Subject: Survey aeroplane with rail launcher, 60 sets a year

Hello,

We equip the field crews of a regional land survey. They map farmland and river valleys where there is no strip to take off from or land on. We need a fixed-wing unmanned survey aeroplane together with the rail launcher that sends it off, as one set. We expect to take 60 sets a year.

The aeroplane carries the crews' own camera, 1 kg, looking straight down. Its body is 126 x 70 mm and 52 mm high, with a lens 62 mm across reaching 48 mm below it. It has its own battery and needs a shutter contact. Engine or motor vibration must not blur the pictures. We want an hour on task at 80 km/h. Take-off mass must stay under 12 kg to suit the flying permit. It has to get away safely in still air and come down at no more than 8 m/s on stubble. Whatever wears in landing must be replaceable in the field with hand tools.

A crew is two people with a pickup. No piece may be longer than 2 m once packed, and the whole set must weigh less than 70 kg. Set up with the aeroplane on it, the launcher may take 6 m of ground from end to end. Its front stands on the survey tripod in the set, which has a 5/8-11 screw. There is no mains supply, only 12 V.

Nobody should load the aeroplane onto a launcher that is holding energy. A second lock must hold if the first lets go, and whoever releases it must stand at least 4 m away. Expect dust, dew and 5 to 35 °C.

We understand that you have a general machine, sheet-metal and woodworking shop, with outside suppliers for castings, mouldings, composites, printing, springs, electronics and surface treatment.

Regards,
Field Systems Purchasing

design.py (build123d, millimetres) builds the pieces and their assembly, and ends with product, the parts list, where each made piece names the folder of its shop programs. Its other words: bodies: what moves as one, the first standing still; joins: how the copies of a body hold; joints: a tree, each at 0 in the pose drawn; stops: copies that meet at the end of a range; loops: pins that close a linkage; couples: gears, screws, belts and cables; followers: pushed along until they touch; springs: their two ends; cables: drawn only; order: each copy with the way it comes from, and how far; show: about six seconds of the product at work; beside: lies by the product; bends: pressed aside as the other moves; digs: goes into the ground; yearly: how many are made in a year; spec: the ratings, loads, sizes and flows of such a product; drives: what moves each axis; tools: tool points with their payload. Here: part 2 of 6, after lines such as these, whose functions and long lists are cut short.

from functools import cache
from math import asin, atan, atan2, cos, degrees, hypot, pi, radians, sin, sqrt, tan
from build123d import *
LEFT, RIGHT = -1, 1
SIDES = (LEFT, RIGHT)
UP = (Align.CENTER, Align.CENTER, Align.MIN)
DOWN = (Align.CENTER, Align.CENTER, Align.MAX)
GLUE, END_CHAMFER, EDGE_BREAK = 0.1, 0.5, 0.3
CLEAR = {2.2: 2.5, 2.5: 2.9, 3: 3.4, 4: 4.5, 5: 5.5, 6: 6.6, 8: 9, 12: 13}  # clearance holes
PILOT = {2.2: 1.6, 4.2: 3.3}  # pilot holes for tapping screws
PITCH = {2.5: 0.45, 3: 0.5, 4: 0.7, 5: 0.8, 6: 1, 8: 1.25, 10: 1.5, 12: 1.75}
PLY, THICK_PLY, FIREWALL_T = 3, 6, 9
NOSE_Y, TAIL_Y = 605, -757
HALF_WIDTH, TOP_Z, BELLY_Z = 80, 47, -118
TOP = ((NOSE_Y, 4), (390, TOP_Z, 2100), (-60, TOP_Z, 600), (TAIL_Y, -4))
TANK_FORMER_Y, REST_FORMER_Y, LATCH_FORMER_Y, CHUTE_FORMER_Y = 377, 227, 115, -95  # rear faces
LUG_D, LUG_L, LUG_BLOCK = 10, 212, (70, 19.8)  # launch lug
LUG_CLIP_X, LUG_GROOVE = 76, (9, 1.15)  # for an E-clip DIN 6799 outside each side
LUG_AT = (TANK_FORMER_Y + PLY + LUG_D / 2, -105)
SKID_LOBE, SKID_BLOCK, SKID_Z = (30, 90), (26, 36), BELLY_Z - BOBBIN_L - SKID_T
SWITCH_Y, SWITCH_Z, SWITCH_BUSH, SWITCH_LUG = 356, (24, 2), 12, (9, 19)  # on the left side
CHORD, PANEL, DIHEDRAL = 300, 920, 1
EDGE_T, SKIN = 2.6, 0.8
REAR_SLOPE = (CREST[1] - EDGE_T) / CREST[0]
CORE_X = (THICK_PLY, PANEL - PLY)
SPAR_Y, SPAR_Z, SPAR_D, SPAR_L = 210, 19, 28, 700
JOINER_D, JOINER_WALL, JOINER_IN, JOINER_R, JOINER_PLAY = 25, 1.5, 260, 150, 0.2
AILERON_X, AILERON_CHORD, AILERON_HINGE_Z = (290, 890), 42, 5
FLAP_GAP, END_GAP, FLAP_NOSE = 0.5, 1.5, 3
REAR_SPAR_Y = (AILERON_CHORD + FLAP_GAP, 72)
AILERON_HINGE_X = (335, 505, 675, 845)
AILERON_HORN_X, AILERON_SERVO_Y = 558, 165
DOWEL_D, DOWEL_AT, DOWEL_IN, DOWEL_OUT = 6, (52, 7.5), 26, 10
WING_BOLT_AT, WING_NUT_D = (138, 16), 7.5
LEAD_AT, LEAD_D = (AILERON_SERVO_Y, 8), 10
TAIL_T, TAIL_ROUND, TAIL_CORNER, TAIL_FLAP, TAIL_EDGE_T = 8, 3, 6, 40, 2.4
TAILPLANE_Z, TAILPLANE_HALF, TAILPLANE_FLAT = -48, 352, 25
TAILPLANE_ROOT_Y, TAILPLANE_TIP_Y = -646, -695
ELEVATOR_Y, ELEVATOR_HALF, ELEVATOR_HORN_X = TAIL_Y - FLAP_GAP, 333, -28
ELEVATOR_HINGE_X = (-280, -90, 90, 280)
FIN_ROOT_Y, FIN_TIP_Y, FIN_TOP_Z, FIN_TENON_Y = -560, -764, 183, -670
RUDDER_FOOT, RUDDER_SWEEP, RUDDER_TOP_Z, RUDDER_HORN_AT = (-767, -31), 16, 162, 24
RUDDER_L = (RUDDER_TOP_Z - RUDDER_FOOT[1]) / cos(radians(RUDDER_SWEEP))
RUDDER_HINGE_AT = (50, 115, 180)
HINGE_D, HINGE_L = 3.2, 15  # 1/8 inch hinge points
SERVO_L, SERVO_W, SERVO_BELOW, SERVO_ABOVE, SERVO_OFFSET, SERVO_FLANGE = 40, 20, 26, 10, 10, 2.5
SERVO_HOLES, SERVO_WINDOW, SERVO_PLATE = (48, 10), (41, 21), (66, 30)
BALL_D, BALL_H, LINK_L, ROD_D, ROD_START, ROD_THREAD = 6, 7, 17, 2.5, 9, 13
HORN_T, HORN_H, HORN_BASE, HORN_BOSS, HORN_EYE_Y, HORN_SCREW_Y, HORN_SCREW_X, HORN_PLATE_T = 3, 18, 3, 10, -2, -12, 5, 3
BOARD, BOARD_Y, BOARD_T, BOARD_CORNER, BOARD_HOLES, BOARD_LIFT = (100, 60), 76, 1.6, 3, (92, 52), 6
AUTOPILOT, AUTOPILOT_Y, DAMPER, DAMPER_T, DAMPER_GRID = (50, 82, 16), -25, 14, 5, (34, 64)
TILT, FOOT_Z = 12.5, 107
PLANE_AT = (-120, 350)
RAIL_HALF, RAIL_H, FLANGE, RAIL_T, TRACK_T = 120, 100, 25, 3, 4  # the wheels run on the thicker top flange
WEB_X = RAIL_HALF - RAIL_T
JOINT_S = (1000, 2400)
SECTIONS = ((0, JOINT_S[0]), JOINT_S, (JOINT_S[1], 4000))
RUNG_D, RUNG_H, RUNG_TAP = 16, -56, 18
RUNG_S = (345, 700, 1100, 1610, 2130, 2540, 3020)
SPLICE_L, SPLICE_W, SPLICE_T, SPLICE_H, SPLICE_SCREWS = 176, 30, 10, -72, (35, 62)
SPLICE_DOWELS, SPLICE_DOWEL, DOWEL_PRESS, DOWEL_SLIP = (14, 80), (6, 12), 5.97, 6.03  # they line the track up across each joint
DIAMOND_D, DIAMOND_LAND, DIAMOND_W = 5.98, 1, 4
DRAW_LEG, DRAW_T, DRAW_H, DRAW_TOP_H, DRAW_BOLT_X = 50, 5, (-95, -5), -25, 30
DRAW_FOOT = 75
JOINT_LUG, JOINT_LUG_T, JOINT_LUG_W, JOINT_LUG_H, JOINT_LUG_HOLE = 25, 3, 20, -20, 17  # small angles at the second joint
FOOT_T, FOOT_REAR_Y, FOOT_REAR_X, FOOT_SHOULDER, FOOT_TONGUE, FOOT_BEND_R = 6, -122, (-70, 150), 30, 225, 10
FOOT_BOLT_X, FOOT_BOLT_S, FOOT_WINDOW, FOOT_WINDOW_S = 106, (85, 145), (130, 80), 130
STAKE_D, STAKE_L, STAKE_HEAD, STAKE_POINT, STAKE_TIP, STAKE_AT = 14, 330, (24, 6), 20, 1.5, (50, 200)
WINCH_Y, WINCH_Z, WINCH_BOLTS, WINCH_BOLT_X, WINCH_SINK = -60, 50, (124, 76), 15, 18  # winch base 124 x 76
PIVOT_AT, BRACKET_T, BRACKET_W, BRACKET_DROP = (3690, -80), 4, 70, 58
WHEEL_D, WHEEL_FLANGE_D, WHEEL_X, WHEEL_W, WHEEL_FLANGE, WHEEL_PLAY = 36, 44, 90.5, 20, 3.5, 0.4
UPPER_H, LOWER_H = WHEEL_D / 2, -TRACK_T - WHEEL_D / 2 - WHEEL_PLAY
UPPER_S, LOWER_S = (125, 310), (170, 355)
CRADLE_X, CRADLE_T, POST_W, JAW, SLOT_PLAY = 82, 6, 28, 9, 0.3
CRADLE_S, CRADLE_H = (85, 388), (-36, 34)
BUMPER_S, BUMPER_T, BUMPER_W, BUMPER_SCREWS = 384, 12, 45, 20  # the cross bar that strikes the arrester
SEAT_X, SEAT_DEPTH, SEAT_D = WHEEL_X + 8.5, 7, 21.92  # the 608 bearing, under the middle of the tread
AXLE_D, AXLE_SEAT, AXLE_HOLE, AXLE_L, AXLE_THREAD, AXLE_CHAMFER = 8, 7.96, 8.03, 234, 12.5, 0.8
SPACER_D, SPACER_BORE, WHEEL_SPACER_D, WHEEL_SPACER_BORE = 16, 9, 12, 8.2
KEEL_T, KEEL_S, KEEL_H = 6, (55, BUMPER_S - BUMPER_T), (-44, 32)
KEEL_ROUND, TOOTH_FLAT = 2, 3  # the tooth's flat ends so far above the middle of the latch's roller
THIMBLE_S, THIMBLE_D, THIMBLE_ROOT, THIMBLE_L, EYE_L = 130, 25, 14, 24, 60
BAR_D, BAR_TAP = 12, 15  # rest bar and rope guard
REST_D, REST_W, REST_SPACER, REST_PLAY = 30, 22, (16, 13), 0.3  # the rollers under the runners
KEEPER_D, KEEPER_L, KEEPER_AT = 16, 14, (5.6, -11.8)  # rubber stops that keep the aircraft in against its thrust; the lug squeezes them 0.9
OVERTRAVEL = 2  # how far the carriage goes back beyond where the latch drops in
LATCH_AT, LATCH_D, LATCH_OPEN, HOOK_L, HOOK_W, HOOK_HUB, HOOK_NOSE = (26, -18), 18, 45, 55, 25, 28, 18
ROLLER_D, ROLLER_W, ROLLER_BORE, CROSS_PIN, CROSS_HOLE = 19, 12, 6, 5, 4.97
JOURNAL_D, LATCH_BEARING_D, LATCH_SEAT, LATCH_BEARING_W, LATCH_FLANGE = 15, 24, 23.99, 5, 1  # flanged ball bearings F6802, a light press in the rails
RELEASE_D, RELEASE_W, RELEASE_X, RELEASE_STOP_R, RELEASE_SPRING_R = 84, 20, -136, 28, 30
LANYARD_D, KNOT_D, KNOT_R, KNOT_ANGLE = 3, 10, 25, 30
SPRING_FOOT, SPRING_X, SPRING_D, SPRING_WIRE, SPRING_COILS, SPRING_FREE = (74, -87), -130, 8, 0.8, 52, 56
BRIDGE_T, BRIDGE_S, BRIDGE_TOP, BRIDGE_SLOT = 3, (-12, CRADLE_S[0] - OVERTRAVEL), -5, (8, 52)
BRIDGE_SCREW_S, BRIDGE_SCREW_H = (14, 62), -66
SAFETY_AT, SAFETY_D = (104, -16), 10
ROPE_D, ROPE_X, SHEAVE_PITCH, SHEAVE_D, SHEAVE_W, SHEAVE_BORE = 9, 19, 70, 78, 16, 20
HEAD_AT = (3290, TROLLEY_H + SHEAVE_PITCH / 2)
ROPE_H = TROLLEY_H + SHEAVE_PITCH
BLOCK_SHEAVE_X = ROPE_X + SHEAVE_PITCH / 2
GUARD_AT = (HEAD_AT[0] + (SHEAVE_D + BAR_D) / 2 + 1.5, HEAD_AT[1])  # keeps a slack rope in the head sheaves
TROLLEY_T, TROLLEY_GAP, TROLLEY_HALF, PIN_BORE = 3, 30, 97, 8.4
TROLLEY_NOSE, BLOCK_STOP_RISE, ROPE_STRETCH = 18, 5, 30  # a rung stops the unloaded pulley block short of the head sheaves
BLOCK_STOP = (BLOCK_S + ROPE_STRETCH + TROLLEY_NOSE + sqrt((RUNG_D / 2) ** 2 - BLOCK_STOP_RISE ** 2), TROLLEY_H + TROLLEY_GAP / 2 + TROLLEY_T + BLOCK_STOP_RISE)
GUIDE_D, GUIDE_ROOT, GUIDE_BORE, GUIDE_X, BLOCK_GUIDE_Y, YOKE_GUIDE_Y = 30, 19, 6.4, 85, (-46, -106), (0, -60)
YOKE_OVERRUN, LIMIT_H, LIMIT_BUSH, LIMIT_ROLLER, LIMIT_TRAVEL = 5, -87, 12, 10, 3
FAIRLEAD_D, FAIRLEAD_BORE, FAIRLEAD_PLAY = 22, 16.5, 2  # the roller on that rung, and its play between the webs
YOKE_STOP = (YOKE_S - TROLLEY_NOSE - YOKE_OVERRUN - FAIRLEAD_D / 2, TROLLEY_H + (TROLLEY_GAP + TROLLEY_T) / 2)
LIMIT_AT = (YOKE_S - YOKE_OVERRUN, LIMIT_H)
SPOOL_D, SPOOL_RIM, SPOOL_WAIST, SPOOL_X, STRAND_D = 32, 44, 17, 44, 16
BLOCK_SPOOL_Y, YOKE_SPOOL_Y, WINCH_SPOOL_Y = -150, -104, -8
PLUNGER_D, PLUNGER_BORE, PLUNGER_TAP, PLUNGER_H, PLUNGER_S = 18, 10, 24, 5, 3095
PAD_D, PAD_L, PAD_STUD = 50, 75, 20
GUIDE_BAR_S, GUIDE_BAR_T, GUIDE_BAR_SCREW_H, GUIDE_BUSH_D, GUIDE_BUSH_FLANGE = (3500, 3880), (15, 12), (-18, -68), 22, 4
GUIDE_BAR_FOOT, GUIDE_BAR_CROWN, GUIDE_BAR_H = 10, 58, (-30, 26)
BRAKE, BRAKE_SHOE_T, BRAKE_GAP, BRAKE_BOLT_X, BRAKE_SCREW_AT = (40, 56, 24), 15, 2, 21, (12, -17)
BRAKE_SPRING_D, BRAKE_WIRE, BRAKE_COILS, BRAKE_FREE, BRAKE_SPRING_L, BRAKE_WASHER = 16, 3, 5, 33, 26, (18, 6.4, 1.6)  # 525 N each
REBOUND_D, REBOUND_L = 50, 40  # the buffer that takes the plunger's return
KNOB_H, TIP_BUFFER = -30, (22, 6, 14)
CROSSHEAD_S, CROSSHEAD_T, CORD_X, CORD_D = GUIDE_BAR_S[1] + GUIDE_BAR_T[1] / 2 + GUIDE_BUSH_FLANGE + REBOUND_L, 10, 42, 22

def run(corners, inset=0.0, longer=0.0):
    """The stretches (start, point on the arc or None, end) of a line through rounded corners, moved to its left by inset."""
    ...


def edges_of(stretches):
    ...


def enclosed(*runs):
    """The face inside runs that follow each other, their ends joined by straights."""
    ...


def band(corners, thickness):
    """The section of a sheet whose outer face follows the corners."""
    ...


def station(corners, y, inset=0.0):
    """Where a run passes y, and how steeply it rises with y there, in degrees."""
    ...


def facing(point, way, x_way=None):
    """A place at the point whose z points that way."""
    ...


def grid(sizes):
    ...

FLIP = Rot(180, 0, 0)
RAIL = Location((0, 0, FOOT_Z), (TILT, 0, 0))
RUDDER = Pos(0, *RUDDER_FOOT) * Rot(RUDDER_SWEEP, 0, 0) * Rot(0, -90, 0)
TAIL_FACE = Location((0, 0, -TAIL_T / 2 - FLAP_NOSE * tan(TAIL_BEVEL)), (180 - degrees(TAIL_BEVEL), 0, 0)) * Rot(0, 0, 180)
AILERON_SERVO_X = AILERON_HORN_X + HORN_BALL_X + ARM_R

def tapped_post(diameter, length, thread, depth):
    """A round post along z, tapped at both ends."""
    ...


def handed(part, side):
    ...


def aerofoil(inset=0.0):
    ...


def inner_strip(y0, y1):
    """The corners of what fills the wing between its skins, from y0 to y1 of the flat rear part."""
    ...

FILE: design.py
CORE_POCKETS = (  # from below: x, y, length, width, top
    (AILERON_SERVO_X + SERVO_OFFSET, AILERON_SERVO_Y, SERVO_PLATE[0] + 0.5, SERVO_PLATE[1] + 0.5, SKIN + THICK_PLY + 2 * GLUE),
    (AILERON_SERVO_X + SERVO_OFFSET, AILERON_SERVO_Y, 54, 26, SERVO_BELOW + 2),
    (AILERON_SERVO_X / 2 - 5, AILERON_SERVO_Y, AILERON_SERVO_X + 10, LEAD_D + 2, LEAD_AT[1] + LEAD_D / 2 + 1),
    (CORE_X[0], WING_BOLT_AT[0], 36, 20, WING_BOLT_AT[1] + 9))
POCKET_R = 5


def make_wing_core(side):
    with BuildPart() as part:
        with BuildSketch(Plane.YZ.offset(CORE_X[0])):
            add(aerofoil(SKIN + GLUE))
            with Locations((REAR_SPAR_Y[1], 0)):
                Rectangle(200, 100, align=(Align.MAX, Align.CENTER), mode=Mode.SUBTRACT)
            with Locations((SPAR_Y, 0)):
                SlotCenterToCenter(2 * SPAR_Z, SPAR_D + 2 * GLUE, rotation=90, mode=Mode.SUBTRACT)
        extrude(amount=CORE_X[1] - CORE_X[0])
        for x, y, length, width, top in CORE_POCKETS:
            with BuildSketch(), Locations((x, y)):
                RectangleRounded(length, width, POCKET_R)
            extrude(amount=top, mode=Mode.SUBTRACT)
    return handed(part.part, side)


def make_rear_spar(side):
    with BuildPart() as part:
        with BuildSketch(Plane.YZ.offset(CORE_X[0])):
            Polygon(*inner_strip(*REAR_SPAR_Y), align=None)
        extrude(amount=CORE_X[1] - CORE_X[0])
        with Locations(*(facing((x, REAR_SPAR_Y[0], AILERON_HINGE_Z), (0, -1, 0)) for x in AILERON_HINGE_X)):
            Hole(HINGE_D / 2 + 0.05)
        with Locations(facing((CORE_X[0], *DOWEL_AT), (-1, 0, 0))):
            Hole(DOWEL_D / 2 + 0.05, DOWEL_IN - CORE_X[0] + 1)
    return handed(part.part, side)


EDGE_SECTION = inner_strip(3, REAR_SPAR_Y[0])
EDGE_X = ((CORE_X[0], AILERON_X[0]), (AILERON_X[1], CORE_X[1]))


def make_trailing_edge(span):
    with BuildPart() as part:
        with BuildSketch(Plane.YZ):
            Polygon(*EDGE_SECTION, align=None)
        extrude(amount=(span[1] - span[0]) / 2, both=True)
    return part.part


def make_root_rib():
    with BuildPart() as part:
        with BuildSketch(Plane.YZ):
            add(aerofoil())
            for at, d in (((SPAR_Y, SPAR_Z), SPAR_D + 2 * GLUE), (DOWEL_AT, DOWEL_D + GLUE), (WING_BOLT_AT, WING_NUT_D), (LEAD_AT, LEAD_D)):
                with Locations(at):
                    Circle(d / 2, mode=Mode.SUBTRACT)
        extrude(amount=THICK_PLY / 2, both=True)
    return part.part


def make_tip_rib():
    with BuildPart() as part:
        with BuildSketch(Plane.YZ):
            add(aerofoil())
        extrude(amount=PLY / 2, both=True)
    return part.part


def tube(outer, inner, length):
    """A plain tube or rod along z, from 0."""
    with BuildPart() as part:
        Cylinder(outer / 2, length, align=UP)
        if inner:
            Cylinder(inner / 2, length, align=UP, mode=Mode.SUBTRACT)
    return part.part


def make_spar_tube():
    return tube(SPAR_D, JOINER_D + JOINER_PLAY, SPAR_L)


def make_wing_dowel():
    return tube(DOWEL_D, 0, DOWEL_IN + DOWEL_OUT)


JOINER_ARM = HALF_WIDTH + JOINER_IN
JOINER_END = (JOINER_ARM * cos(radians(DIHEDRAL)), JOINER_ARM * sin(radians(DIHEDRAL)))


def make_joiner():
    with BuildPart() as part:
        with BuildLine(Plane.XZ) as path:
            FilletPolyline((-JOINER_END[0], JOINER_END[1]), (0, 0), JOINER_END, radius=JOINER_R)
        with BuildSketch(Plane(path.wire() @ 0, z_dir=path.wire() % 0)):
            Circle(JOINER_D / 2)
            Circle(JOINER_D / 2 - JOINER_WALL, mode=Mode.SUBTRACT)
        sweep()
    return part.part


AILERON_SECTION = ((0, 0), (AILERON_CHORD - FLAP_NOSE, 0), (AILERON_CHORD - FLAP_GAP, AILERON_HINGE_Z - 2), (AILERON_CHORD - FLAP_GAP, AILERON_HINGE_Z + 2),
                   (AILERON_CHORD - FLAP_NOSE, EDGE_T + (AILERON_CHORD - FLAP_NOSE) * REAR_SLOPE), (0, EDGE_T))
TAIL_SECTION = ((-TAIL_FLAP, -TAIL_EDGE_T / 2), (-FLAP_NOSE, -TAIL_T / 2), (-FLAP_GAP, -2), (-FLAP_GAP, 2), (-FLAP_NOSE, TAIL_T / 2), (-TAIL_FLAP, TAIL_EDGE_T / 2))
HORN_SCREWS = [Pos(side * HORN_SCREW_X, HORN_SCREW_Y, 0) for side in SIDES]


def make_aileron(side):
    with BuildPart() as part:
        with BuildSketch(Plane.YZ.offset(AILERON_X[0] + END_GAP)):
            Polygon(*AILERON_SECTION, align=None)
        extrude(amount=AILERON_X[1] - AILERON_X[0] - 2 * END_GAP)
        with Locations(*(facing((x, AILERON_CHORD, AILERON_HINGE_Z), (0, 1, 0)) for x in AILERON_HINGE_X)):
            Hole(HINGE_D / 2 + 0.05, HINGE_L + 0.5)
        with Locations(*(Pos(AILERON_HORN_X, AILERON_CHORD, 0) * screw for screw in HORN_SCREWS)):
            Hole(CLEAR[2.2] / 2)
    return handed(part.part, side)


# ======== Tail

def tail_surface(x0, x1, hinges, horn, mitre=0):
    """A strip with its hinge line on the x axis."""
    with BuildPart() as part:
        with BuildSketch(Plane.YZ.offset(x0 - TAIL_FLAP)):
            Polygon(*TAIL_SECTION, align=None)
        extrude(amount=x1 - x0 + 2 * TAIL_FLAP)
        end = Vector(cos(radians(mitre)), sin(radians(mitre)), 0)
        split(bisect_by=Plane((x0, 0, 0), z_dir=end))
        split(bisect_by=Plane((x1, 0, 0), z_dir=-end))
        with Locations(*(facing((x, 0, 0), (0, 1, 0)) for x in hinges)):
            Hole(HINGE_D / 2 + 0.05, HINGE_L + 0.5)
        with Locations(*(Pos(horn, 0, 0) * TAIL_FACE * screw for screw in HORN_SCREWS)):
            Hole(CLEAR[2.2] / 2)
    return part.part


def make_elevator():
    return tail_surface(-ELEVATOR_HALF, ELEVATOR_HALF, ELEVATOR_HINGE_X, ELEVATOR_HORN_X)


def make_rudder():
    return tail_surface(0, RUDDER_L, RUDDER_HINGE_AT, RUDDER_HORN_AT, RUDDER_SWEEP)


def tail_plate(rounded, square):
    """A flat plate about z = 0: its edge is rounded off along the first run and square along the second."""
    with BuildPart() as part:
        with BuildSketch():
            add(enclosed(run(rounded), [(Vector(a), None, Vector(b)) for a, b in zip(square, square[1:])]))
        extrude(amount=TAIL_T / 2, both=True)
        rim = Wire(edges_of(run(rounded)))
        fillet([e for e in part.edges().filter_by(Plane.XY) if rim.distance_to(Vector(e.center().X, e.center().Y)) < GLUE], TAIL_ROUND)
    return part.part


TIP_X, TIP_END = ELEVATOR_HALF + END_GAP, ELEVATOR_Y - TAIL_FLAP
TIP_START = TAILPLANE_TIP_Y + (TAILPLANE_HALF - TIP_X) * (TAILPLANE_ROOT_Y - TAILPLANE_TIP_Y) / (TAILPLANE_HALF - TAILPLANE_FLAT)
TAILPLANE_RIM = ((TIP_X, TIP_START), (TAILPLANE_FLAT, TAILPLANE_ROOT_Y, 60), (-TAILPLANE_FLAT, TAILPLANE_ROOT_Y, 60), (-TIP_X, TIP_START))
TAILPLANE_REAR = ((-TIP_X, TAIL_Y), (TIP_X, TAIL_Y))
TIP_RIM = ((TAILPLANE_HALF, TIP_END), (TAILPLANE_HALF, TAILPLANE_TIP_Y, TAIL_CORNER), (TIP_X, TIP_START))
TIP_REAR = ((TIP_X, TAIL_Y), (TIP_X, TIP_END))


def make_tail_tip():
    """A strip of its own, so that its grain runs along the chord beside the elevator."""
    return tail_plate(TIP_RIM, TIP_REAR)


def make_tailplane():
    with BuildPart() as part:
        add(tail_plate(TAILPLANE_RIM, TAILPLANE_REAR))
        with Locations(*(facing((x, ELEVATOR_Y, 0), (0, -1, 0)) for x in ELEVATOR_HINGE_X)):
            Hole(HINGE_D / 2 + 0.05, HINGE_L + 0.5)
    return part.part


def behind_hinge(z, distance):
    """The point at height z that lies so far behind the rudder's hinge line."""
    return RUDDER_FOOT[0] - (z - RUDDER_FOOT[1]) * tan(radians(RUDDER_SWEEP)) - distance / cos(radians(RUDDER_SWEEP)), z


def on_deck(y, above=GLUE):
    return y, station(TOP, y)[0] + above


FIN = Plane.YZ.location
FIN_RIM = (on_deck(FIN_ROOT_Y, 4), (FIN_TIP_Y, FIN_TOP_Z, 12), behind_hinge(FIN_TOP_Z, TAIL_FLAP))
FIN_REAR = (behind_hinge(RUDDER_TOP_Z + END_GAP, TAIL_FLAP), behind_hinge(RUDDER_TOP_Z + END_GAP, -FLAP_GAP), behind_hinge(RUDDER_FOOT[1], -FLAP_GAP),
            (TAIL_Y, RUDDER_FOOT[1]), (TAIL_Y, TAILPLANE_Z + TAIL_T / 2 + GLUE), (FIN_TENON_Y, TAILPLANE_Z + TAIL_T / 2 + GLUE), on_deck(FIN_TENON_Y), on_deck(FIN_ROOT_Y))
FIN_HINGES = [FIN.inverse() * RUDDER * facing((x, 0, 0), (0, -1, 0)) for x in RUDDER_HINGE_AT]


def make_fin():
    with BuildPart() as part:
        add(tail_plate(FIN_RIM, FIN_REAR))
        with Locations(*FIN_HINGES):
            Hole(HINGE_D / 2 + 0.05, HINGE_L + 0.5)
    return part.part


# ======== Linkages

def make_horn():
    with BuildPart() as part:
        with BuildSketch(), Locations((0, HORN_SCREW_Y)):
            RectangleRounded(2 * HORN_SCREW_X + 7, 15, 3)
        extrude(amount=HORN_BASE)
        with BuildSketch(Plane.YZ):
            Polygon((HORN_SCREW_Y - 7, HORN_BASE), (HORN_SCREW_Y + 7.5, HORN_BASE), (HORN_EYE_Y + 3.8, HORN_H - 1), (HORN_EYE_Y - 3, HORN_H + 2.5), align=None)
            with Locations((HORN_EYE_Y, HORN_H)):
                Circle(4)
                Circle(CLEAR[2.5] / 2, mode=Mode.SUBTRACT)
        extrude(amount=HORN_T / 2, both=True)
        with Locations(*HORN_SCREWS):
            Cylinder(2.75, HORN_BOSS, align=UP)
            Hole(PILOT[2.2] / 2)
    return part.part


def horn_plate_face(wedge):
    """How far a backing plate's outer face lies from the horn's foot."""
    return wedge[0] + HORN_SCREW_Y * wedge[1] + HORN_PLATE_T


def make_horn_plate(wedge):
    with BuildPart() as part:
        with BuildSketch(Plane.XY.offset(-horn_plate_face(wedge))), Locations((0, HORN_SCREW_Y)):
            RectangleRounded(2 * HORN_SCREW_X + 9, 11, 3)
            with GridLocations(2 * HORN_SCREW_X, 1, 2, 1):
                Circle(CLEAR[2.2] / 2, mode=Mode.SUBTRACT)
        extrude(amount=2 * HORN_PLATE_T)
        split(bisect_by=Plane((0, 0, -wedge[0]), z_dir=(0, -wedge[1], -1)))
    return part.part


def make_push_rod(length):
    with BuildPart() as part:
        Cylinder(ROD_D / 2, length)
    return part.part


def make_damper():
    with BuildPart() as part:
        Box(DAMPER, DAMPER, DAMPER_T, align=UP)
    return part.part


def make_power_board():
    with BuildPart() as part:
        with BuildSketch():
            RectangleRounded(*BOARD, BOARD_CORNER)
            with GridLocations(*BOARD_HOLES, 2, 2):
                Circle(1.6, mode=Mode.SUBTRACT)
        extrude(amount=BOARD_T)
    return part.part


# ======== Rail

def web_holes(side):
    """(s, h, diameter) of every plain hole through one rail's web, over the whole length."""
    holes = [(s, RUNG_H, CLEAR[8]) for s in RUNG_S] + [(*spot, CLEAR[8]) for spot in (BLOCK_STOP, YOKE_STOP, HEAD_AT, PIVOT_AT)] + [(*LATCH_AT, LATCH_SEAT)]
    holes += [(joint + way * s, SPLICE_H, d) for joint in JOINT_S for way in SIDES for row, d in ((SPLICE_SCREWS, CLEAR[8]), (SPLICE_DOWELS, DOWEL_SLIP)) for s in row]
    holes += [(s, h, CLEAR[6]) for s in GUIDE_BAR_S for h in GUIDE_BAR_SCREW_H] + [(*GUARD_AT, CLEAR[6])]
    holes += [(s, BRIDGE_SCREW_H, CLEAR[6]) for s in BRIDGE_SCREW_S] + [(*SAFETY_AT, SAFETY_D + 0.2)]
    return holes + ([(*STOP_AT, CLEAR[5]), (*SPRING_FOOT, CLEAR[4]), (*LIMIT_AT, LIMIT_BUSH + 0.25)] if side == LEFT else [])


def web_sink(side, section):
    """The screw of a joint lug is sunk in from the inside, out of the lower wheels' way."""
    return facing((-side * RAIL_T, JOINT_S[1] + (JOINT_LUG_HOLE if section == 2 else -JOINT_LUG_HOLE), JOINT_LUG_H), (-side, 0, 0))


STOP_AT = (LATCH_AT[0], LATCH_AT[1] - RELEASE_STOP_R)
CHANNEL = ((-FLANGE, 0), (0, 0), (0, -RAIL_H), (-FLANGE, -RAIL_H), (-FLANGE, RAIL_T - RAIL_H), (-RAIL_T, RAIL_T - RAIL_H), (-RAIL_T, -TRACK_T), (-FLANGE, -TRACK_T))


def make_rail(side, section):
    """Its origin lies on the outer top edge, at the foot of the launcher."""
    start, end = SECTIONS[section]
    with BuildPart() as part:
        with BuildSketch(Plane.XZ.offset(-start)):
            Polygon(*CHANNEL, align=None)
        extrude(amount=start - end)
        for s, h, d in web_holes(side):
            if start < s < end:
                with Locations(facing((0, s, h), (1, 0, 0))):
                    Hole(d / 2, RAIL_T)
        if section == 0:
            with Locations(*(Pos(FOOT_BOLT_X - RAIL_HALF, s, -RAIL_H) * FLIP for s in FOOT_BOLT_S)):
                Hole(CLEAR[8] / 2, RAIL_T)
        else:
            with Locations(web_sink(RIGHT, section)):
                CounterSinkHole(CLEAR[4] / 2, SUNK_HEAD[4][0] / 2, RAIL_T, counter_sink_angle=90)
    return handed(part.part, side)


def make_rung():
    return tapped_post(RUNG_D, 2 * WEB_X, 8, RUNG_TAP)


def make_fairlead_roller():
    """It turns on the yoke's stop rung; the winch rope runs under it."""
    with BuildPart() as part:
        Cylinder(FAIRLEAD_D / 2, 2 * WEB_X - FAIRLEAD_PLAY)
        chamfer(part.edges().filter_by(GeomType.CIRCLE), END_CHAMFER)
        Hole(FAIRLEAD_BORE / 2)
    return part.part


def make_splice():
    with BuildPart() as part:
        Box(SPLICE_L, SPLICE_W, SPLICE_T, align=DOWN)
        with Locations(*((way * s, 0) for way in SIDES for s in SPLICE_SCREWS)):
            Hole(4)
        with Locations(*((way * s, 0) for way in SIDES for s in SPLICE_DOWELS)):
            Hole(DOWEL_PRESS / 2)
    return part.part


def make_rope_guard():
    return tapped_post(BAR_D, 2 * WEB_X, 6, BAR_TAP)


JOINT_LUG_SECTION = ((0, 0), (JOINT_LUG, 0), (JOINT_LUG, JOINT_LUG_T), (JOINT_LUG_T, JOINT_LUG_T), (JOINT_LUG_T, JOINT_LUG), (0, JOINT_LUG))


def make_joint_lug():
    """A bolt through two of them closes the second joint just under the track."""
    with BuildPart() as part:
        with BuildSketch():
            Polygon(*JOINT_LUG_SECTION, align=None)
        extrude(amount=JOINT_LUG_W / 2, both=True)
        with Locations(facing((JOINT_LUG_T, JOINT_LUG_HOLE, 0), (1, 0, 0)), facing((JOINT_LUG_HOLE, JOINT_LUG_T, 0), (0, 1, 0))):
            Hole(CLEAR[4] / 2, JOINT_LUG_T)
    return part.part


DRAW_SECTION = ((0, 0), (DRAW_LEG, 0), (DRAW_LEG, DRAW_T), (DRAW_T, DRAW_T), (DRAW_T, DRAW_FOOT), (0, DRAW_FOOT))


def make_draw_lug(side):
    """An angle at the first joint; a bolt through two of them draws the sections together."""
    with BuildPart() as part:
        with BuildSketch(Plane.XY.offset(DRAW_H[0])):
            Polygon(*DRAW_SECTION, align=None)
        extrude(amount=DRAW_H[1] - DRAW_H[0])
        with Locations(*(facing((DRAW_T, s, SPLICE_H), (1, 0, 0)) for s in SPLICE_SCREWS)):
            Hole(CLEAR[8] / 2, DRAW_T)
        with Locations(facing((DRAW_BOLT_X, DRAW_T, DRAW_TOP_H), (0, 1, 0))):
            Hole(CLEAR[8] / 2, DRAW_T)
    return handed(part.part, side)


def under_rail(s):
    """The ground's (y, z) of the rail's underside at s."""
    point = (RAIL * Pos(0, s, -RAIL_H)).position
    return point.Y, point.Z


FOOT_KNEE = under_rail(0)[0] - (under_rail(0)[1] - FOOT_T) / tan(radians(TILT))
FOOT_RUN = (under_rail(FOOT_TONGUE), (FOOT_KNEE, FOOT_T, FOOT_BEND_R), (FOOT_REAR_Y, FOOT_T))
WINCH_HOLES = [Pos(WINCH_BOLT_X, WINCH_Y) * p for p in grid(WINCH_BOLTS)]
FOOT_BOLTS = [RAIL * Pos(side * FOOT_BOLT_X, s, -RAIL_H) for side in SIDES for s in FOOT_BOLT_S]
STAKES = [RAIL * Pos(side * STAKE_AT[0], STAKE_AT[1], -RAIL_H) for side in SIDES]
# The stakes take the recoil. They are driven home before the aircraft is loaded, but are drawn with their points on the ground
STAKE_DRIVE = round(STAKE_L - STAKES[0].position.Z / cos(radians(TILT)) + STAKE_TIP * tan(radians(TILT)), 2)


def make_foot_plate():
    with BuildPart() as part:
        with BuildSketch(Plane.YZ):
            add(band(FOOT_RUN, FOOT_T))
        extrude(amount=200, both=True)
        with BuildSketch() as plan:
            Polygon((FOOT_REAR_X[0], FOOT_REAR_Y), (FOOT_REAR_X[1], FOOT_REAR_Y), (FOOT_REAR_X[1], -50), (RAIL_HALF, -28), (RAIL_HALF, 300),
                    (-200, 300), (-200, 0), (FOOT_REAR_X[0], 0), align=None)
            fillet(plan.vertices(), 6)
        extrude(amount=100, mode=Mode.INTERSECT)
        with BuildSketch(Plane(RAIL)) as tongue:
            Polygon((FOOT_REAR_X[0], -200), (200, -200), (200, 300), (-RAIL_HALF, 300), (-RAIL_HALF, FOOT_SHOULDER), (FOOT_REAR_X[0], FOOT_SHOULDER), align=None)
            fillet(tongue.vertices(), 6)
        extrude(amount=-200, mode=Mode.INTERSECT)
        with BuildSketch(Plane(RAIL)), Locations((0, FOOT_WINDOW_S)):
            RectangleRounded(*FOOT_WINDOW, 20)
        extrude(amount=-200, mode=Mode.SUBTRACT)
        with Locations(*FOOT_BOLTS):
            Hole(CLEAR[8] / 2)
        with Locations(*STAKES):
            Hole(STAKE_D / 2 + 0.5)
        with Locations(*(hole * FLIP for hole in WINCH_HOLES)):
            CounterSinkHole(CLEAR[8] / 2, WINCH_SINK / 2, counter_sink_angle=90)
    return part.part


def make_stake():
    head, height = STAKE_HEAD
    with BuildPart() as part:
        with BuildSketch(Plane.XZ):
            Polygon((0, height), (head / 2, height), (head / 2, 0), (STAKE_D / 2, 0), (STAKE_D / 2, STAKE_POINT - STAKE_L), (STAKE_TIP, -STAKE_L), (0, -STAKE_L), align=None)
        revolve()
    return part.part


BRIDGE_LOW = BRIDGE_SCREW_H - 14
BRIDGE_RUN = ((WEB_X, BRIDGE_LOW), (WEB_X, BRIDGE_TOP, 2 * BRIDGE_T + 1), (-WEB_X, BRIDGE_TOP, 2 * BRIDGE_T + 1), (-WEB_X, BRIDGE_LOW))


def make_foot_bridge():
    """Ties the rails together at the foot and covers the latch's shaft."""
    with BuildPart() as part:
        with BuildSketch(Plane.XZ.offset(-BRIDGE_S[0])):
            add(band(BRIDGE_RUN, BRIDGE_T))
        extrude(amount=BRIDGE_S[0] - BRIDGE_S[1])
        with BuildSketch(Plane.XY.offset(BRIDGE_TOP)), Locations((0, BRIDGE_SLOT[0])):
            RectangleRounded(BRIDGE_SLOT[1], 100, 6, align=(Align.CENTER, Align.MIN))
        extrude(amount=-BRIDGE_T, mode=Mode.SUBTRACT)
        with BuildSketch(Plane.YZ):
            with Locations(*((s, BRIDGE_SCREW_H) for s in BRIDGE_SCREW_S)):
                Circle(CLEAR[6] / 2)
            with Locations(STOP_AT):
                Circle(CLEAR[5] / 2)
        extrude(amount=RAIL_HALF, both=True, mode=Mode.SUBTRACT)
        for side in SIDES:  # windows for the latch's bearings, right through the bends
            with BuildSketch(Plane.YZ.offset(side * (WEB_X - 16))), Locations((LATCH_AT[0], LATCH_AT[1] + 20)):
                SlotCenterToCenter(40, LATCH_BEARING_D + 1, rotation=90)
            extrude(amount=side * 20, mode=Mode.SUBTRACT)
    return part.part


BRACKET_RUN = ((-RAIL_HALF - BRACKET_T, BRACKET_W / 2), (-RAIL_HALF - BRACKET_T, -BRACKET_DROP, 2 * BRACKET_T + 1),
               (RAIL_HALF + BRACKET_T, -BRACKET_DROP, 2 * BRACKET_T + 1), (RAIL_HALF + BRACKET_T, BRACKET_W / 2))


def make_tripod_bracket():
    """Its origin lies on the pivot; the tripod's 5/8-11 screw passes through its floor."""
    with BuildPart() as part:
        with BuildSketch(Plane.XZ):
            add(band(BRACKET_RUN, BRACKET_T))
        extrude(amount=BRACKET_W / 2, both=True)
        with BuildSketch(Plane.YZ) as ear:
            Polygon((-BRACKET_W, -2 * BRACKET_DROP), (BRACKET_W, -2 * BRACKET_DROP), (BRACKET_W, -90), (0, 34), (-BRACKET_W, -90), align=None)
            fillet(ear.vertices().sort_by(Axis.Y)[-1], 16)
            Circle(CLEAR[8] / 2, mode=Mode.SUBTRACT)
        extrude(amount=2 * RAIL_HALF, both=True, mode=Mode.INTERSECT)
        Hole(8.25)
    return part.part


# ======== Carriage

LUG_ON_RAIL = (PLANE_AT[0] + LUG_AT[0], PLANE_AT[1] + LUG_AT[1])
REST_ON_RAIL = (PLANE_AT[0] + REST_FORMER_Y + PLY / 2, PLANE_AT[1] + SKID_Z - REST_D / 2)
KEEPER_ON_RAIL = (LUG_ON_RAIL[0] + KEEPER_AT[0], LUG_ON_RAIL[1] + KEEPER_AT[1])
BUMPER_HOLES = [(BUMPER_S - BUMPER_T / 2, PLUNGER_H + way * BUMPER_SCREWS / 2) for way in SIDES]


def make_cradle_side():
    """The front post's jaw pushes the launch lug and lets it go when the carriage stops; the rear post carries the rest and keeps the fuselage in line.
    The tailplane passes over both."""
    (s, h), rest_s, shoulder = LUG_ON_RAIL, REST_ON_RAIL[0], CRADLE_H[1]
    with BuildPart() as part:
        with BuildSketch(Plane.YZ) as outline:
            with Locations((sum(CRADLE_S) / 2, sum(CRADLE_H) / 2)):
                RectangleRounded(CRADLE_S[1] - CRADLE_S[0], CRADLE_H[1] - CRADLE_H[0], 10)
            back, top = s - POST_W, h + LUG_D / 2 + JAW
            Polygon((back, 0), (s + 22, 0), (s + 22, shoulder), (s + 4, shoulder + 40), (s, h - 45), (s + 20, h - 18), (s + 20, top), (back + 8, top), (back, top - 14), align=None)
            Polygon((rest_s - 21, 0), (rest_s + 28, 0), (rest_s + 28, shoulder), (rest_s + 12, shoulder + 40), (rest_s + 12, h), (rest_s - 12, h),
                    (rest_s - 21, shoulder), align=None)
            fillet([v for v in outline.vertices() if v.Y > shoulder + 1], 4)
            with Locations((s + 20 + SLOT_PLAY, h)):
                SlotCenterToCenter(40, LUG_D + 2 * SLOT_PLAY, mode=Mode.SUBTRACT)
            with Locations(*((s, UPPER_H) for s in UPPER_S)):
                Circle(AXLE_HOLE / 2, mode=Mode.SUBTRACT)
            with Locations(*((s, LOWER_H) for s in LOWER_S)):
                Circle(PIN_BORE / 2, mode=Mode.SUBTRACT)
            with Locations(REST_ON_RAIL, *BUMPER_HOLES):
                Circle(CLEAR[6] / 2, mode=Mode.SUBTRACT)
            with Locations(SAFETY_AT):
                SlotCenterToCenter(2 * OVERTRAVEL, SAFETY_D + 2, mode=Mode.SUBTRACT)  # the pin carries nothing until the latch fails
            with Locations(KEEPER_ON_RAIL):
                Circle(2, mode=Mode.SUBTRACT)
            with Locations((220, -2)):
                SlotOverall(56, 34, mode=Mode.SUBTRACT)
        extrude(amount=CRADLE_T / 2, both=True)
    return part.part


ROLLER_AT = (LATCH_AT[0] + HOOK_L, LATCH_AT[1])

def make_keel():
    """Its tail hooks behind the latch's roller, its thimbles take the ropes and its nose butts on the bumper."""
    back, front, floor = ROLLER_AT[0] - ROLLER_D / 2 - 0.15, SAFETY_AT[0] + SAFETY_D / 2 + 2 * OVERTRAVEL, ROLLER_AT[1] - ROLLER_D / 2 - 1
    tooth = ROLLER_AT[1] + TOOTH_FLAT + KEEL_ROUND
    with BuildPart() as part:
        with BuildSketch(Plane.YZ) as outline:
            Polygon((KEEL_S[0], KEEL_H[0]), (UPPER_S[1] - 20, KEEL_H[0]), (KEEL_S[1], PLUNGER_H - 10), (KEEL_S[1], PLUNGER_H + 10), (UPPER_S[1] + 10, KEEL_H[1]), (front, KEEL_H[1]),
                    (front, floor), (back, floor), (back, tooth), (back - 6, tooth), (KEEL_S[0], floor - 4), align=None)
            fillet(outline.vertices(), KEEL_ROUND)
            with Locations(*((s, UPPER_H) for s in UPPER_S)):
                Circle(AXLE_HOLE / 2, mode=Mode.SUBTRACT)
            with Locations((THIMBLE_S, ROPE_H)):
                Circle(PIN_BORE / 2, mode=Mode.SUBTRACT)
            with Locations((sum(UPPER_S) / 2 + 4, -5)):
                SlotOverall(146, 52, mode=Mode.SUBTRACT)
        extrude(amount=KEEL_T / 2, both=True)
    return part.part


def make_bumper():
    """It passes the arrester's blow straight to keel and cradle sides, and none of it through the axles."""
    with BuildPart() as part:
        Box(2 * CRADLE_X, BUMPER_T, BUMPER_W)
        with Locations(*(facing((side * CRADLE_X, 0, way * BUMPER_SCREWS / 2), (side, 0, 0)) for side in SIDES for way in SIDES)):
            Hole(3, BAR_TAP)
    return part.part


def turned(*corners):
    """A solid of revolution about z through the corners (radius, z)."""
    with BuildPart() as part:
        with BuildSketch(Plane.XZ):
            Polygon(*corners, align=None)
        revolve()
    return part.part


def make_wheel():
    """Flange at z = 0. The 608 bearing is pressed in from that side, so that the rail's edge pushes the shoulder against it."""
    shoulder = SEAT_X + SEAT_DEPTH - WHEEL_X
    return turned((SEAT_D / 2 + 0.5, 0), (WHEEL_FLANGE_D / 2, 0), (WHEEL_FLANGE_D / 2, WHEEL_FLANGE - 1), (WHEEL_FLANGE_D / 2 - 1, WHEEL_FLANGE), (WHEEL_D / 2, WHEEL_FLANGE),
                  (WHEEL_D / 2, WHEEL_W - 1), (WHEEL_D / 2 - 1, WHEEL_W), (9.5, WHEEL_W), (9.5, shoulder), (SEAT_D / 2, shoulder), (SEAT_D / 2, 1))


def make_wheel_spacer():
    return tube(WHEEL_SPACER_D, WHEEL_SPACER_BORE, SEAT_X - CRADLE_X - CRADLE_T)


def make_cross_spacer():
    return tube(SPACER_D, SPACER_BORE, CRADLE_X - KEEL_T / 2)


def make_rest_bar():
    return tapped_post(BAR_D, 2 * CRADLE_X, 6, BAR_TAP)


def make_rest_roller():
    bore, rim, half = BAR_D / 2 + REST_PLAY / 2, REST_D / 2, REST_W / 2
    return turned((bore, -half), (rim - 2, -half), (rim, 2 - half), (rim, half - 2), (rim - 2, half), (bore, half))


REST_X = CRADLE_X - REST_PLAY - REST_W / 2
REST_SPACER_X = REST_X - REST_W / 2 - REST_PLAY


def make_rest_spacer():
    return tube(*REST_SPACER, 2 * REST_SPACER_X)


def make_thimble():
    """A rope's eye lies in its groove."""
    with BuildPart() as part:
        with BuildSketch(Plane.XZ):
            with Locations((PIN_BORE / 2, 0)):
                Rectangle((THIMBLE_D - PIN_BORE) / 2, THIMBLE_L, align=Align.MIN)
            with Locations(((THIMBLE_ROOT + ROPE_D + 1) / 2 + 5, ROPE_X - KEEL_T / 2)):
                SlotCenterToCenter(10, ROPE_D + 1, mode=Mode.SUBTRACT)
        revolve()
    return part.part


def make_axle():
    """Ground for the bearings between its M8 ends."""
    with BuildPart() as part:
        Cylinder(AXLE_D / 2, AXLE_L, align=UP)
        chamfer(part.edges().filter_by(GeomType.CIRCLE), AXLE_CHAMFER)
        with BuildSketch(Plane.XY.offset(AXLE_THREAD)):
            Circle(AXLE_D)
            Circle(AXLE_SEAT / 2, mode=Mode.SUBTRACT)
        extrude(amount=AXLE_L - 2 * AXLE_THREAD, mode=Mode.SUBTRACT)
    return part.part



def make_latch_hook():
    """Its origin lies on the shaft; the fork carries the roller and straddles the keel."""
    with BuildPart() as part:
        with BuildSketch():
            with BuildLine():
                hub = CenterArc((0, 0), HOOK_HUB / 2, 90 - HOOK_TAPER, 180 + 2 * HOOK_TAPER)
                nose = CenterArc((HOOK_L, 0), HOOK_NOSE / 2, HOOK_TAPER - 90, 180 - 2 * HOOK_TAPER)
                Line(hub @ 1, nose @ 0)
                Line(nose @ 1, hub @ 0)
            make_face()
            Circle(LATCH_D / 2, mode=Mode.SUBTRACT)
            with Locations((HOOK_L, 0)):
                Circle(ROLLER_BORE / 2, mode=Mode.SUBTRACT)
        extrude(amount=HOOK_W / 2, both=True)
        with BuildSketch(Plane.XZ), Locations((HOOK_FORK + HOOK_L / 2, 0)):
            SlotOverall(HOOK_L, FORK_W)
        extrude(amount=HOOK_HUB, both=True, mode=Mode.SUBTRACT)
        Cylinder(CROSS_HOLE / 2, HOOK_HUB, rotation=(90, 0, 0), mode=Mode.SUBTRACT)
    return part.part


HOOK_FORK, FORK_W, HOOK_TAPER = 22, ROLLER_W + 0.2, degrees(asin((HOOK_HUB - HOOK_NOSE) / 2 / HOOK_L))
LATCH_SHAFT_D, LATCH_TAP, JOURNAL_SEAT = LATCH_D - 0.04, 14, JOURNAL_D - 0.02
LATCH_SHAFT_X = (RELEASE_X - RELEASE_W, RAIL_HALF + LATCH_FLANGE)
LATCH_SHOULDER_X = RAIL_HALF + LATCH_FLANGE - LATCH_BEARING_W


def make_latch_shaft():
    with BuildPart() as part:
        with Locations((0, 0, LATCH_SHAFT_X[0])):
            Cylinder(JOURNAL_SEAT / 2, LATCH_SHAFT_X[1] - LATCH_SHAFT_X[0], align=UP)
        chamfer(part.edges().filter_by(GeomType.CIRCLE), END_CHAMFER)
        Cylinder(LATCH_SHAFT_D / 2, 2 * LATCH_SHOULDER_X)
        with Locations((0, 0, 0), (0, 0, RELEASE_PIN_X)):
            Cylinder(CROSS_HOLE / 2, 2 * LATCH_D, rotation=(90, 0, 0), mode=Mode.SUBTRACT)
        with Locations((0, 0, LATCH_SHAFT_X[1])):
            Hole(4, LATCH_TAP)
    return part.part


def bush(bore, outer, length, flange):
    """A flanged bush: the flange's underside at z = 0, the body below."""
    return turned((bore / 2, flange), (outer / 2 + 3, flange), (outer / 2 + 3, 0), (outer / 2, 0), (outer / 2, 0.5 - length), (outer / 2 - 0.5, -length), (bore / 2, -length))


def make_latch_bearing(outer):
    """The underside of its flange lies on z = 0."""
    ring, rim, low = 9.25, LATCH_BEARING_D / 2, LATCH_FLANGE - LATCH_BEARING_W
    if outer:
        return turned((ring + 0.05, low + 0.3), (rim - 1, low + 0.3), (rim - 1, low), (rim, low), (rim, 0), (rim + 1, 0), (rim + 1, LATCH_FLANGE),
                      (rim - 1, LATCH_FLANGE), (rim - 1, LATCH_FLANGE - 0.3), (ring + 0.05, LATCH_FLANGE - 0.3))
    return turned((JOURNAL_D / 2, low), (ring, low), (ring, LATCH_FLANGE), (JOURNAL_D / 2, LATCH_FLANGE))


RELEASE_HUB = -RAIL_HALF - LATCH_FLANGE - 1.3
RELEASE_PIN_X = (RELEASE_HUB + RELEASE_X) / 2
STOP_D, STOP_L, STOP_TAP = 10, 26, 12


def make_release_wheel():
    """The lanyard is knotted in a pocket and lies on the rim; the stop post runs in its slot. Its origin lies on the shaft, x toward the hook."""
    rim, middle = RELEASE_D / 2, RELEASE_X - RELEASE_W / 2
    with BuildPart() as part:
        with BuildSketch(Plane.XZ) as section:
            Polygon((JOURNAL_D / 2 + 0.1, RELEASE_HUB + 1), (9, RELEASE_HUB + 1), (9, RELEASE_HUB), (14, RELEASE_HUB), (14, RELEASE_X), (rim, RELEASE_X), (rim, RELEASE_X - RELEASE_W),
                    (JOURNAL_D / 2 + 0.1, RELEASE_X - RELEASE_W), align=None)
            fillet(section.vertices().group_by(Axis.X)[-1], 4)
            with Locations((rim - 1, middle)):
                SlotOverall(8, 5, mode=Mode.SUBTRACT)
        revolve()
        with BuildSketch(Plane.XY.offset(RELEASE_X)):
            SlotArc(Edge.make_circle(RELEASE_STOP_R, Plane.XY, -90 - LATCH_OPEN, -90), STOP_D + 0.2)
        extrude(amount=-RELEASE_W, mode=Mode.SUBTRACT)
        with Locations((RELEASE_SPRING_R, 0, RELEASE_X)):
            Hole(PILOT[4.2] / 2, 15)
        with Locations((0, 0, RELEASE_PIN_X)):
            Cylinder(CROSS_PIN / 2 + 0.15, 40, rotation=(90, 0, 0), mode=Mode.SUBTRACT)
        with Locations(Rot(0, 0, KNOT_ANGLE) * Pos(KNOT_R, 0, middle)):
            Cylinder(LANYARD_D / 2 + 0.5, rim, rotation=(0, 90, 0), align=UP, mode=Mode.SUBTRACT)
            with Locations((0, 0, LANYARD_D)):
                Cylinder(KNOT_D / 2, RELEASE_W, align=DOWN, mode=Mode.SUBTRACT)
    return part.part


def make_stop_post():
    with BuildPart() as part:
        Cylinder(STOP_D / 2, STOP_L, align=UP)
        with Locations(FLIP):
            Hole(2.5, STOP_TAP)
    return part.part


SPRING_ENDS = (Vector(SPRING_X, *SPRING_FOOT), Vector(SPRING_X, LATCH_AT[0] + RELEASE_SPRING_R, LATCH_AT[1]))
SPRING_L = round((SPRING_ENDS[1] - SPRING_ENDS[0]).length - 4.2, 1)


def make_latch_spring():
    return tube(SPRING_D, SPRING_D - 2 * SPRING_WIRE, SPRING_L)


# ======== Sheaves, trolleys and arrester

SHEAVE_SHOULDER = 2


def make_sheave():
    """The 6004 bearing is pressed in against a shoulder."""
    with BuildPart() as part:
        with BuildSketch(Plane.XZ):
            Polygon((19, -SHEAVE_W / 2), (SHEAVE_D / 2, -SHEAVE_W / 2), (SHEAVE_D / 2, SHEAVE_W / 2), (21.5, SHEAVE_W / 2), (20.99, SHEAVE_W / 2 - 0.5),
                    (20.99, SHEAVE_SHOULDER - SHEAVE_W / 2), (19, SHEAVE_SHOULDER - SHEAVE_W / 2), align=None)
            with Locations(((SHEAVE_PITCH + 1) / 2 + 5, 0)):
                SlotCenterToCenter(10, ROPE_D + 1, mode=Mode.SUBTRACT)
        revolve()
    return part.part


BEARING_W = 12
RING_D, RING_BORE, HEAD_AXLE_D = 25, SHEAVE_BORE + 1, SHEAVE_BORE - 0.04


def make_head_axle():
    return tapped_post(HEAD_AXLE_D, 2 * WEB_X, 8, RUNG_TAP)


def make_head_spacer():
    return tube(RING_D, RING_BORE, WEB_X - ROPE_X - BEARING_W / 2)


def make_middle_spacer():
    return tube(RING_D, RING_BORE, 2 * ROPE_X - BEARING_W)


RING_T = (TROLLEY_GAP - BEARING_W) / 2


def make_sheave_pin():
    return turned((PIN_BORE / 2, 0), (RING_D / 2, 0), (RING_D / 2, RING_T), (SHEAVE_BORE / 2 - 0.01, RING_T), (SHEAVE_BORE / 2 - 0.01, TROLLEY_GAP - 0.6),
                  (SHEAVE_BORE / 2 - 0.5, TROLLEY_GAP - 0.1), (PIN_BORE / 2, TROLLEY_GAP - 0.1))


def make_sheave_ring():
    return tube(RING_D, SHEAVE_BORE + 0.2, RING_T)


GUIDE_GROOVE = ((TROLLEY_GAP - RAIL_T - 1) / 2, (TROLLEY_GAP + RAIL_T + 1) / 2)


def make_guide():
    """Its groove slides on the edge of a rail's lower flange."""
    low, high = GUIDE_GROOVE
    return turned((GUIDE_BORE / 2, 0), (GUIDE_D / 2, 0), (GUIDE_D / 2, low), (GUIDE_ROOT / 2, low), (GUIDE_ROOT / 2, high), (GUIDE_D / 2, high), (GUIDE_D / 2, TROLLEY_GAP), (GUIDE_BORE / 2, TROLLEY_GAP))


def make_spool():
    """Its waist keeps a loop or the winch rope off the plates."""
    with BuildPart() as part:
        with BuildSketch(Plane.XZ):
            with Locations((PIN_BORE / 2, 0)):
                Rectangle((SPOOL_RIM - PIN_BORE) / 2, TROLLEY_GAP, align=Align.MIN)
            with Locations((SPOOL_D / 2 + SPOOL_WAIST, TROLLEY_GAP / 2)):
                Circle(SPOOL_WAIST, mode=Mode.SUBTRACT)
        revolve()
    return part.part


BLOCK_GUIDES, YOKE_GUIDES = ([(side * GUIDE_X, y) for side in SIDES for y in row] for row in (BLOCK_GUIDE_Y, YOKE_GUIDE_Y))
BLOCK_SPOOLS = [(side * SPOOL_X, BLOCK_SPOOL_Y) for side in SIDES]
YOKE_SPOOLS = [*((side * SPOOL_X, YOKE_SPOOL_Y) for side in SIDES), (0, WINCH_SPOOL_Y)]
BLOCK_PINS = [*BLOCK_SPOOLS, *((side * BLOCK_SHEAVE_X, 0) for side in SIDES)]


def trolley_plate(pins, guides, nose, window):
    """nose: its right-hand corners ahead of the guides; window: (y, width, length)."""
    last, tail = guides[-1][1], pins[0][1] - TROLLEY_NOSE
    half = [(SPOOL_X + 12, tail), (TROLLEY_HALF, last - 8), *nose]
    with BuildPart() as part:
        with BuildSketch() as outline:
            Polygon(*half, *((-x, y) for x, y in half[::-1]), align=None)
            fillet(outline.vertices(), 8)
            with Locations((0, window[0])):
                RectangleRounded(*window[1:], 16, mode=Mode.SUBTRACT)
            with Locations(*pins):
                Circle(PIN_BORE / 2, mode=Mode.SUBTRACT)
            with Locations(*guides):
                Circle(GUIDE_BORE / 2, mode=Mode.SUBTRACT)
        extrude(amount=TROLLEY_T)
    return part.part


def make_block_plate():
    return trolley_plate(BLOCK_PINS, BLOCK_GUIDES, [(TROLLEY_HALF, BLOCK_GUIDE_Y[0] + 8), (BLOCK_SHEAVE_X + 12, TROLLEY_NOSE)], (-72, 112, 116))


def make_yoke_plate():
    return trolley_plate(YOKE_SPOOLS, YOKE_GUIDES, [(TROLLEY_HALF, TROLLEY_NOSE)], (-70, 52, 56))


def make_guide_bar(front):
    """Its origin lies level with the track, y up. The shock cords are screwed to the rear bar and pass through the front one, which carries the brake."""
    (low, high), top, bottom = GUIDE_BAR_H, GUIDE_BAR_SCREW_H[0] + GUIDE_BAR_FOOT, GUIDE_BAR_SCREW_H[1] - GUIDE_BAR_FOOT
    half = [(GUIDE_BAR_CROWN, low), (WEB_X - 2 * GUIDE_BAR_FOOT, bottom), (WEB_X, bottom), (WEB_X, top), (RAIL_HALF - FLANGE - 3, top), (GUIDE_BAR_CROWN, high)]
    with BuildPart() as part:
        with BuildSketch() as outline:
            Polygon(*half, *((-x, y) for x, y in half[::-1]), align=None)
            fillet([v for v in outline.vertices() if abs(v.X) < WEB_X - 1], 10)
            with Locations((0, PLUNGER_H)):
                Circle(GUIDE_BUSH_D / 2, mode=Mode.SUBTRACT)
                with GridLocations(2 * CORD_X, 1, 2, 1):
                    Circle((CORD_D + 6 if front else CLEAR[8]) / 2, mode=Mode.SUBTRACT)
                if front:
                    with Locations(*((side * BRAKE_SCREW_AT[0], BRAKE_SCREW_AT[1]) for side in SIDES)):
                        Circle(3, mode=Mode.SUBTRACT)
        extrude(amount=GUIDE_BAR_T[front] / 2, both=True)
        with Locations(*(facing((side * WEB_X, h, 0), (side, 0, 0)) for side in SIDES for h in GUIDE_BAR_SCREW_H)):
            Hole(3, BAR_TAP)
    return part.part


def make_guide_bush():
    return bush(PLUNGER_D + 0.3, GUIDE_BUSH_D + 0.08, min(GUIDE_BAR_T), GUIDE_BUSH_FLANGE)


def brake_half(height):
    """It lies under the plunger, whose axis is x."""
    with BuildPart() as part:
        with Locations((0, 0, -BRAKE_GAP / 2)):
            Box(*BRAKE[:2], height, align=DOWN)
        Cylinder(PLUNGER_D / 2, BRAKE[0], rotation=(0, 90, 0), mode=Mode.SUBTRACT)
        with GridLocations(1, 2 * BRAKE_BOLT_X, 1, 2):
            Hole(CLEAR[6] / 2)
    return part.part


def make_brake_block():
    with BuildPart() as part:
        add(brake_half(BRAKE[2]))
        with Locations(*((0, side * BRAKE_SCREW_AT[0], BRAKE_SCREW_AT[1]) for side in SIDES)):
            Cylinder(CLEAR[6] / 2, BRAKE[0], rotation=(0, 90, 0), mode=Mode.SUBTRACT)
    return part.part


def make_brake_shoe():
    """Two springs draw it down on the plunger. It drags both ways, but less than the cords pull at rest, so the plunger comes back by itself."""
    return brake_half(BRAKE_SHOE_T)


def make_brake_spring():
    return tube(BRAKE_SPRING_D, BRAKE_SPRING_D - 2 * BRAKE_WIRE, BRAKE_SPRING_L)


PLUNGER_L = CROSSHEAD_S - PLUNGER_S - PAD_L


def make_plunger():
    with BuildPart() as part:
        add(tube(PLUNGER_D, PLUNGER_BORE, PLUNGER_L))
        with Locations(Pos(0, 0, PLUNGER_L), FLIP):
            Hole(6, PLUNGER_TAP)
            Hole((12 - PITCH[12]) / 2, PLUNGER_TAP + 6)
    return part.part


def make_crosshead():
    knob = (0, KNOB_H - PLUNGER_H)
    with BuildPart() as part:
        with BuildSketch():
            Circle(REBOUND_D / 2)
            SlotCenterToCenter(2 * CORD_X, CORD_D + 4)
            SlotCenterPoint((0, knob[1] / 2), knob, 20)
            Circle(CLEAR[12] / 2, mode=Mode.SUBTRACT)
            with GridLocations(2 * CORD_X, 1, 2, 1):
                Circle(CLEAR[8] / 2, mode=Mode.SUBTRACT)
            with Locations(knob):
                Circle(4, mode=Mode.SUBTRACT)
        extrude(amount=CROSSHEAD_T)
    return part.part


# ======== Standard parts

CAP_HEAD = {2.5: (4.5, 2), 3: (5.5, 2.5), 4: (7, 3), 5: (8.5, 4), 6: (10, 5), 8: (13, 6), 12: (18, 10)}  # diameter, key
BUTTON_HEAD = {4: (7.6, 2.2, 2.5), 6: (10.5, 3.3, 4), 8: (14, 4.4, 5)}  # diameter, height, key
SUNK_HEAD = {3: (6.72, 2), 4: (8.96, 2.5), 6: (13.44, 4), 8: (17.92, 5)}  # diameter, key
PAN_HEAD = {2.2: (4.2, 1.8), 4.2: (8, 3.1)}
NUT = {2.5: (5, 2), 3: (5.5, 2.4), 4: (7, 3.2), 5: (8, 4.7), 6: (10, 5.2), 8: (13, 6.8), 10: (16, 8.4)}  # across flats, height
COLLAR = {3: 1.6, 4: 1.8, 6: 1.8, 8: 2.4}  # of a nylon-insert nut
WASHER = {8: (8.4, 16, 1.6), 10: (10.5, 20, 2)}
BEARING = {608: (8, 12.5, 22, 7), 6004: (20, 27, 42, 12)}  # bore, inner ring, outside, width


def socket_screw(d, length, head, key, top):
    """head: the corners (radius, z) from the shank outward and up."""
    with BuildPart() as part:
        add(turned((0, -length), (0.4 * d, -length), (d / 2, 0.1 * d - length), *head, (0, top)))
        with BuildSketch(Plane.XY.offset(top)):
            RegularPolygon(key / 2, 6, major_radius=False)
        extrude(amount=-0.5 * key, mode=Mode.SUBTRACT)
    return part.part


@cache
def make_cap_screw(d, length):
    head, key = CAP_HEAD[d]
    return socket_screw(d, length, ((d / 2, 0), (head / 2, 0), (head / 2, 0.9 * d), (0.45 * head, d)), key, d)


@cache
def make_button_screw(d, length):
    head, height, key = BUTTON_HEAD[d]
    return socket_screw(d, length, ((d / 2, 0), (head / 2, 0), (head / 2, 0.15 * height), (0.42 * head, 0.55 * height), (0.62 * key, height)), key, height)


@cache
def make_sunk_screw(d, length):
    head, key = SUNK_HEAD[d]
    return socket_screw(d, length, ((d / 2, (d - head) / 2), (head / 2, 0)), key, 0)


@cache
def make_tapping_screw(d, length):
    head, height = PAN_HEAD[d]
    with BuildPart() as part:
        add(turned((0, -length), (0.1 * d, -length), (d / 2, 0.8 * d - length), (d / 2, 0), (head / 2, 0), (head / 2, 0.55 * height), (0.33 * head, height), (0, height)))
        with Locations(Pos(0, 0, height), Location((0, 0, height), (0, 0, 90))):
            Box(0.5 * head, 0.12 * head, height, mode=Mode.SUBTRACT)
    return part.part


@cache
def make_nut(d, locking=False):
    flats, height = NUT[d]
    with BuildPart() as part:
        with BuildSketch():
            RegularPolygon(flats / 2, 6, major_radius=False)
        extrude(amount=height)
        if locking:
            with Locations((0, 0, height)):
                Cone(0.47 * flats, 0.4 * flats, COLLAR[d], align=UP)
        Hole(d / 2)
    return part.part


@cache
def make_washer(d):
    return tube(WASHER[d][1], WASHER[d][0], WASHER[d][2])


@cache
def make_bearing_ring(number, outer):
    bore, ring, outside, width = BEARING[number]
    gap, seal, rim = ring / 2 + 0.05, 0.43 * outside, outside / 2
    return turned((gap, 0.3), (seal, 0.3), (seal, 0), (rim, 0), (rim, width), (seal, width), (seal, width - 0.3), (gap, width - 0.3)) if outer else tube(ring, bore, width)


def make_dowel_pin(d, length):
    return turned((0, 0), (0.4 * d, 0), (d / 2, 0.1 * d), (d / 2, length - 0.1 * d), (0.4 * d, length), (0, length))


def make_diamond_pin():
    """Its head is relieved along x; it is pressed in with the lands up and down."""
    d, length = SPLICE_DOWEL
    shank, tip = length - RAIL_T, DIAMOND_D / 2
    with BuildPart() as part:
        add(turned((0, 0), (0.4 * d, 0), (d / 2, 0.1 * d), (d / 2, shank), (tip, shank), (tip, length - 0.1 * d), (0.4 * d, length), (0, length)))
        land = sqrt(tip ** 2 - (DIAMOND_LAND / 2) ** 2)
        with BuildSketch(Plane.XY.offset(shank)):
            Circle(d)
            apex = land * DIAMOND_W / (DIAMOND_W - DIAMOND_LAND)
            Polygon((DIAMOND_W / 2, 0), (0, apex), (-DIAMOND_W / 2, 0), (0, -apex), align=None, mode=Mode.SUBTRACT)
        extrude(amount=RAIL_T, mode=Mode.SUBTRACT)
    return part.part


def make_e_clip():
    with BuildPart() as part:
        with BuildSketch():
            Circle(9.25)
            Circle(LUG_GROOVE[0] / 2, mode=Mode.SUBTRACT)
            Rectangle(20, 7.6, align=(Align.MIN, Align.CENTER), mode=Mode.SUBTRACT)
        extrude(amount=1.1)
    return part.part


def make_toggle_switch():
    with BuildPart() as part:
        with Locations((0, 0, -PLY)):
            Box(28, 15, 14, align=DOWN)
            Cylinder(SWITCH_BUSH / 2, PLY + 8, align=UP)
            with GridLocations(2 * SWITCH_LUG[0], 1, 2, 1):
                Box(0.8, 6.3, SWITCH_LUG[1], align=DOWN)
        Cone(1.8, 2.8, 24, align=UP)
    return part.part


def make_switch_nut():
    with BuildPart() as part:
        with BuildSketch():
            RegularPolygon(7, 6, major_radius=False)
            Circle(SWITCH_BUSH / 2, mode=Mode.SUBTRACT)
        extrude(amount=2)
    return part.part
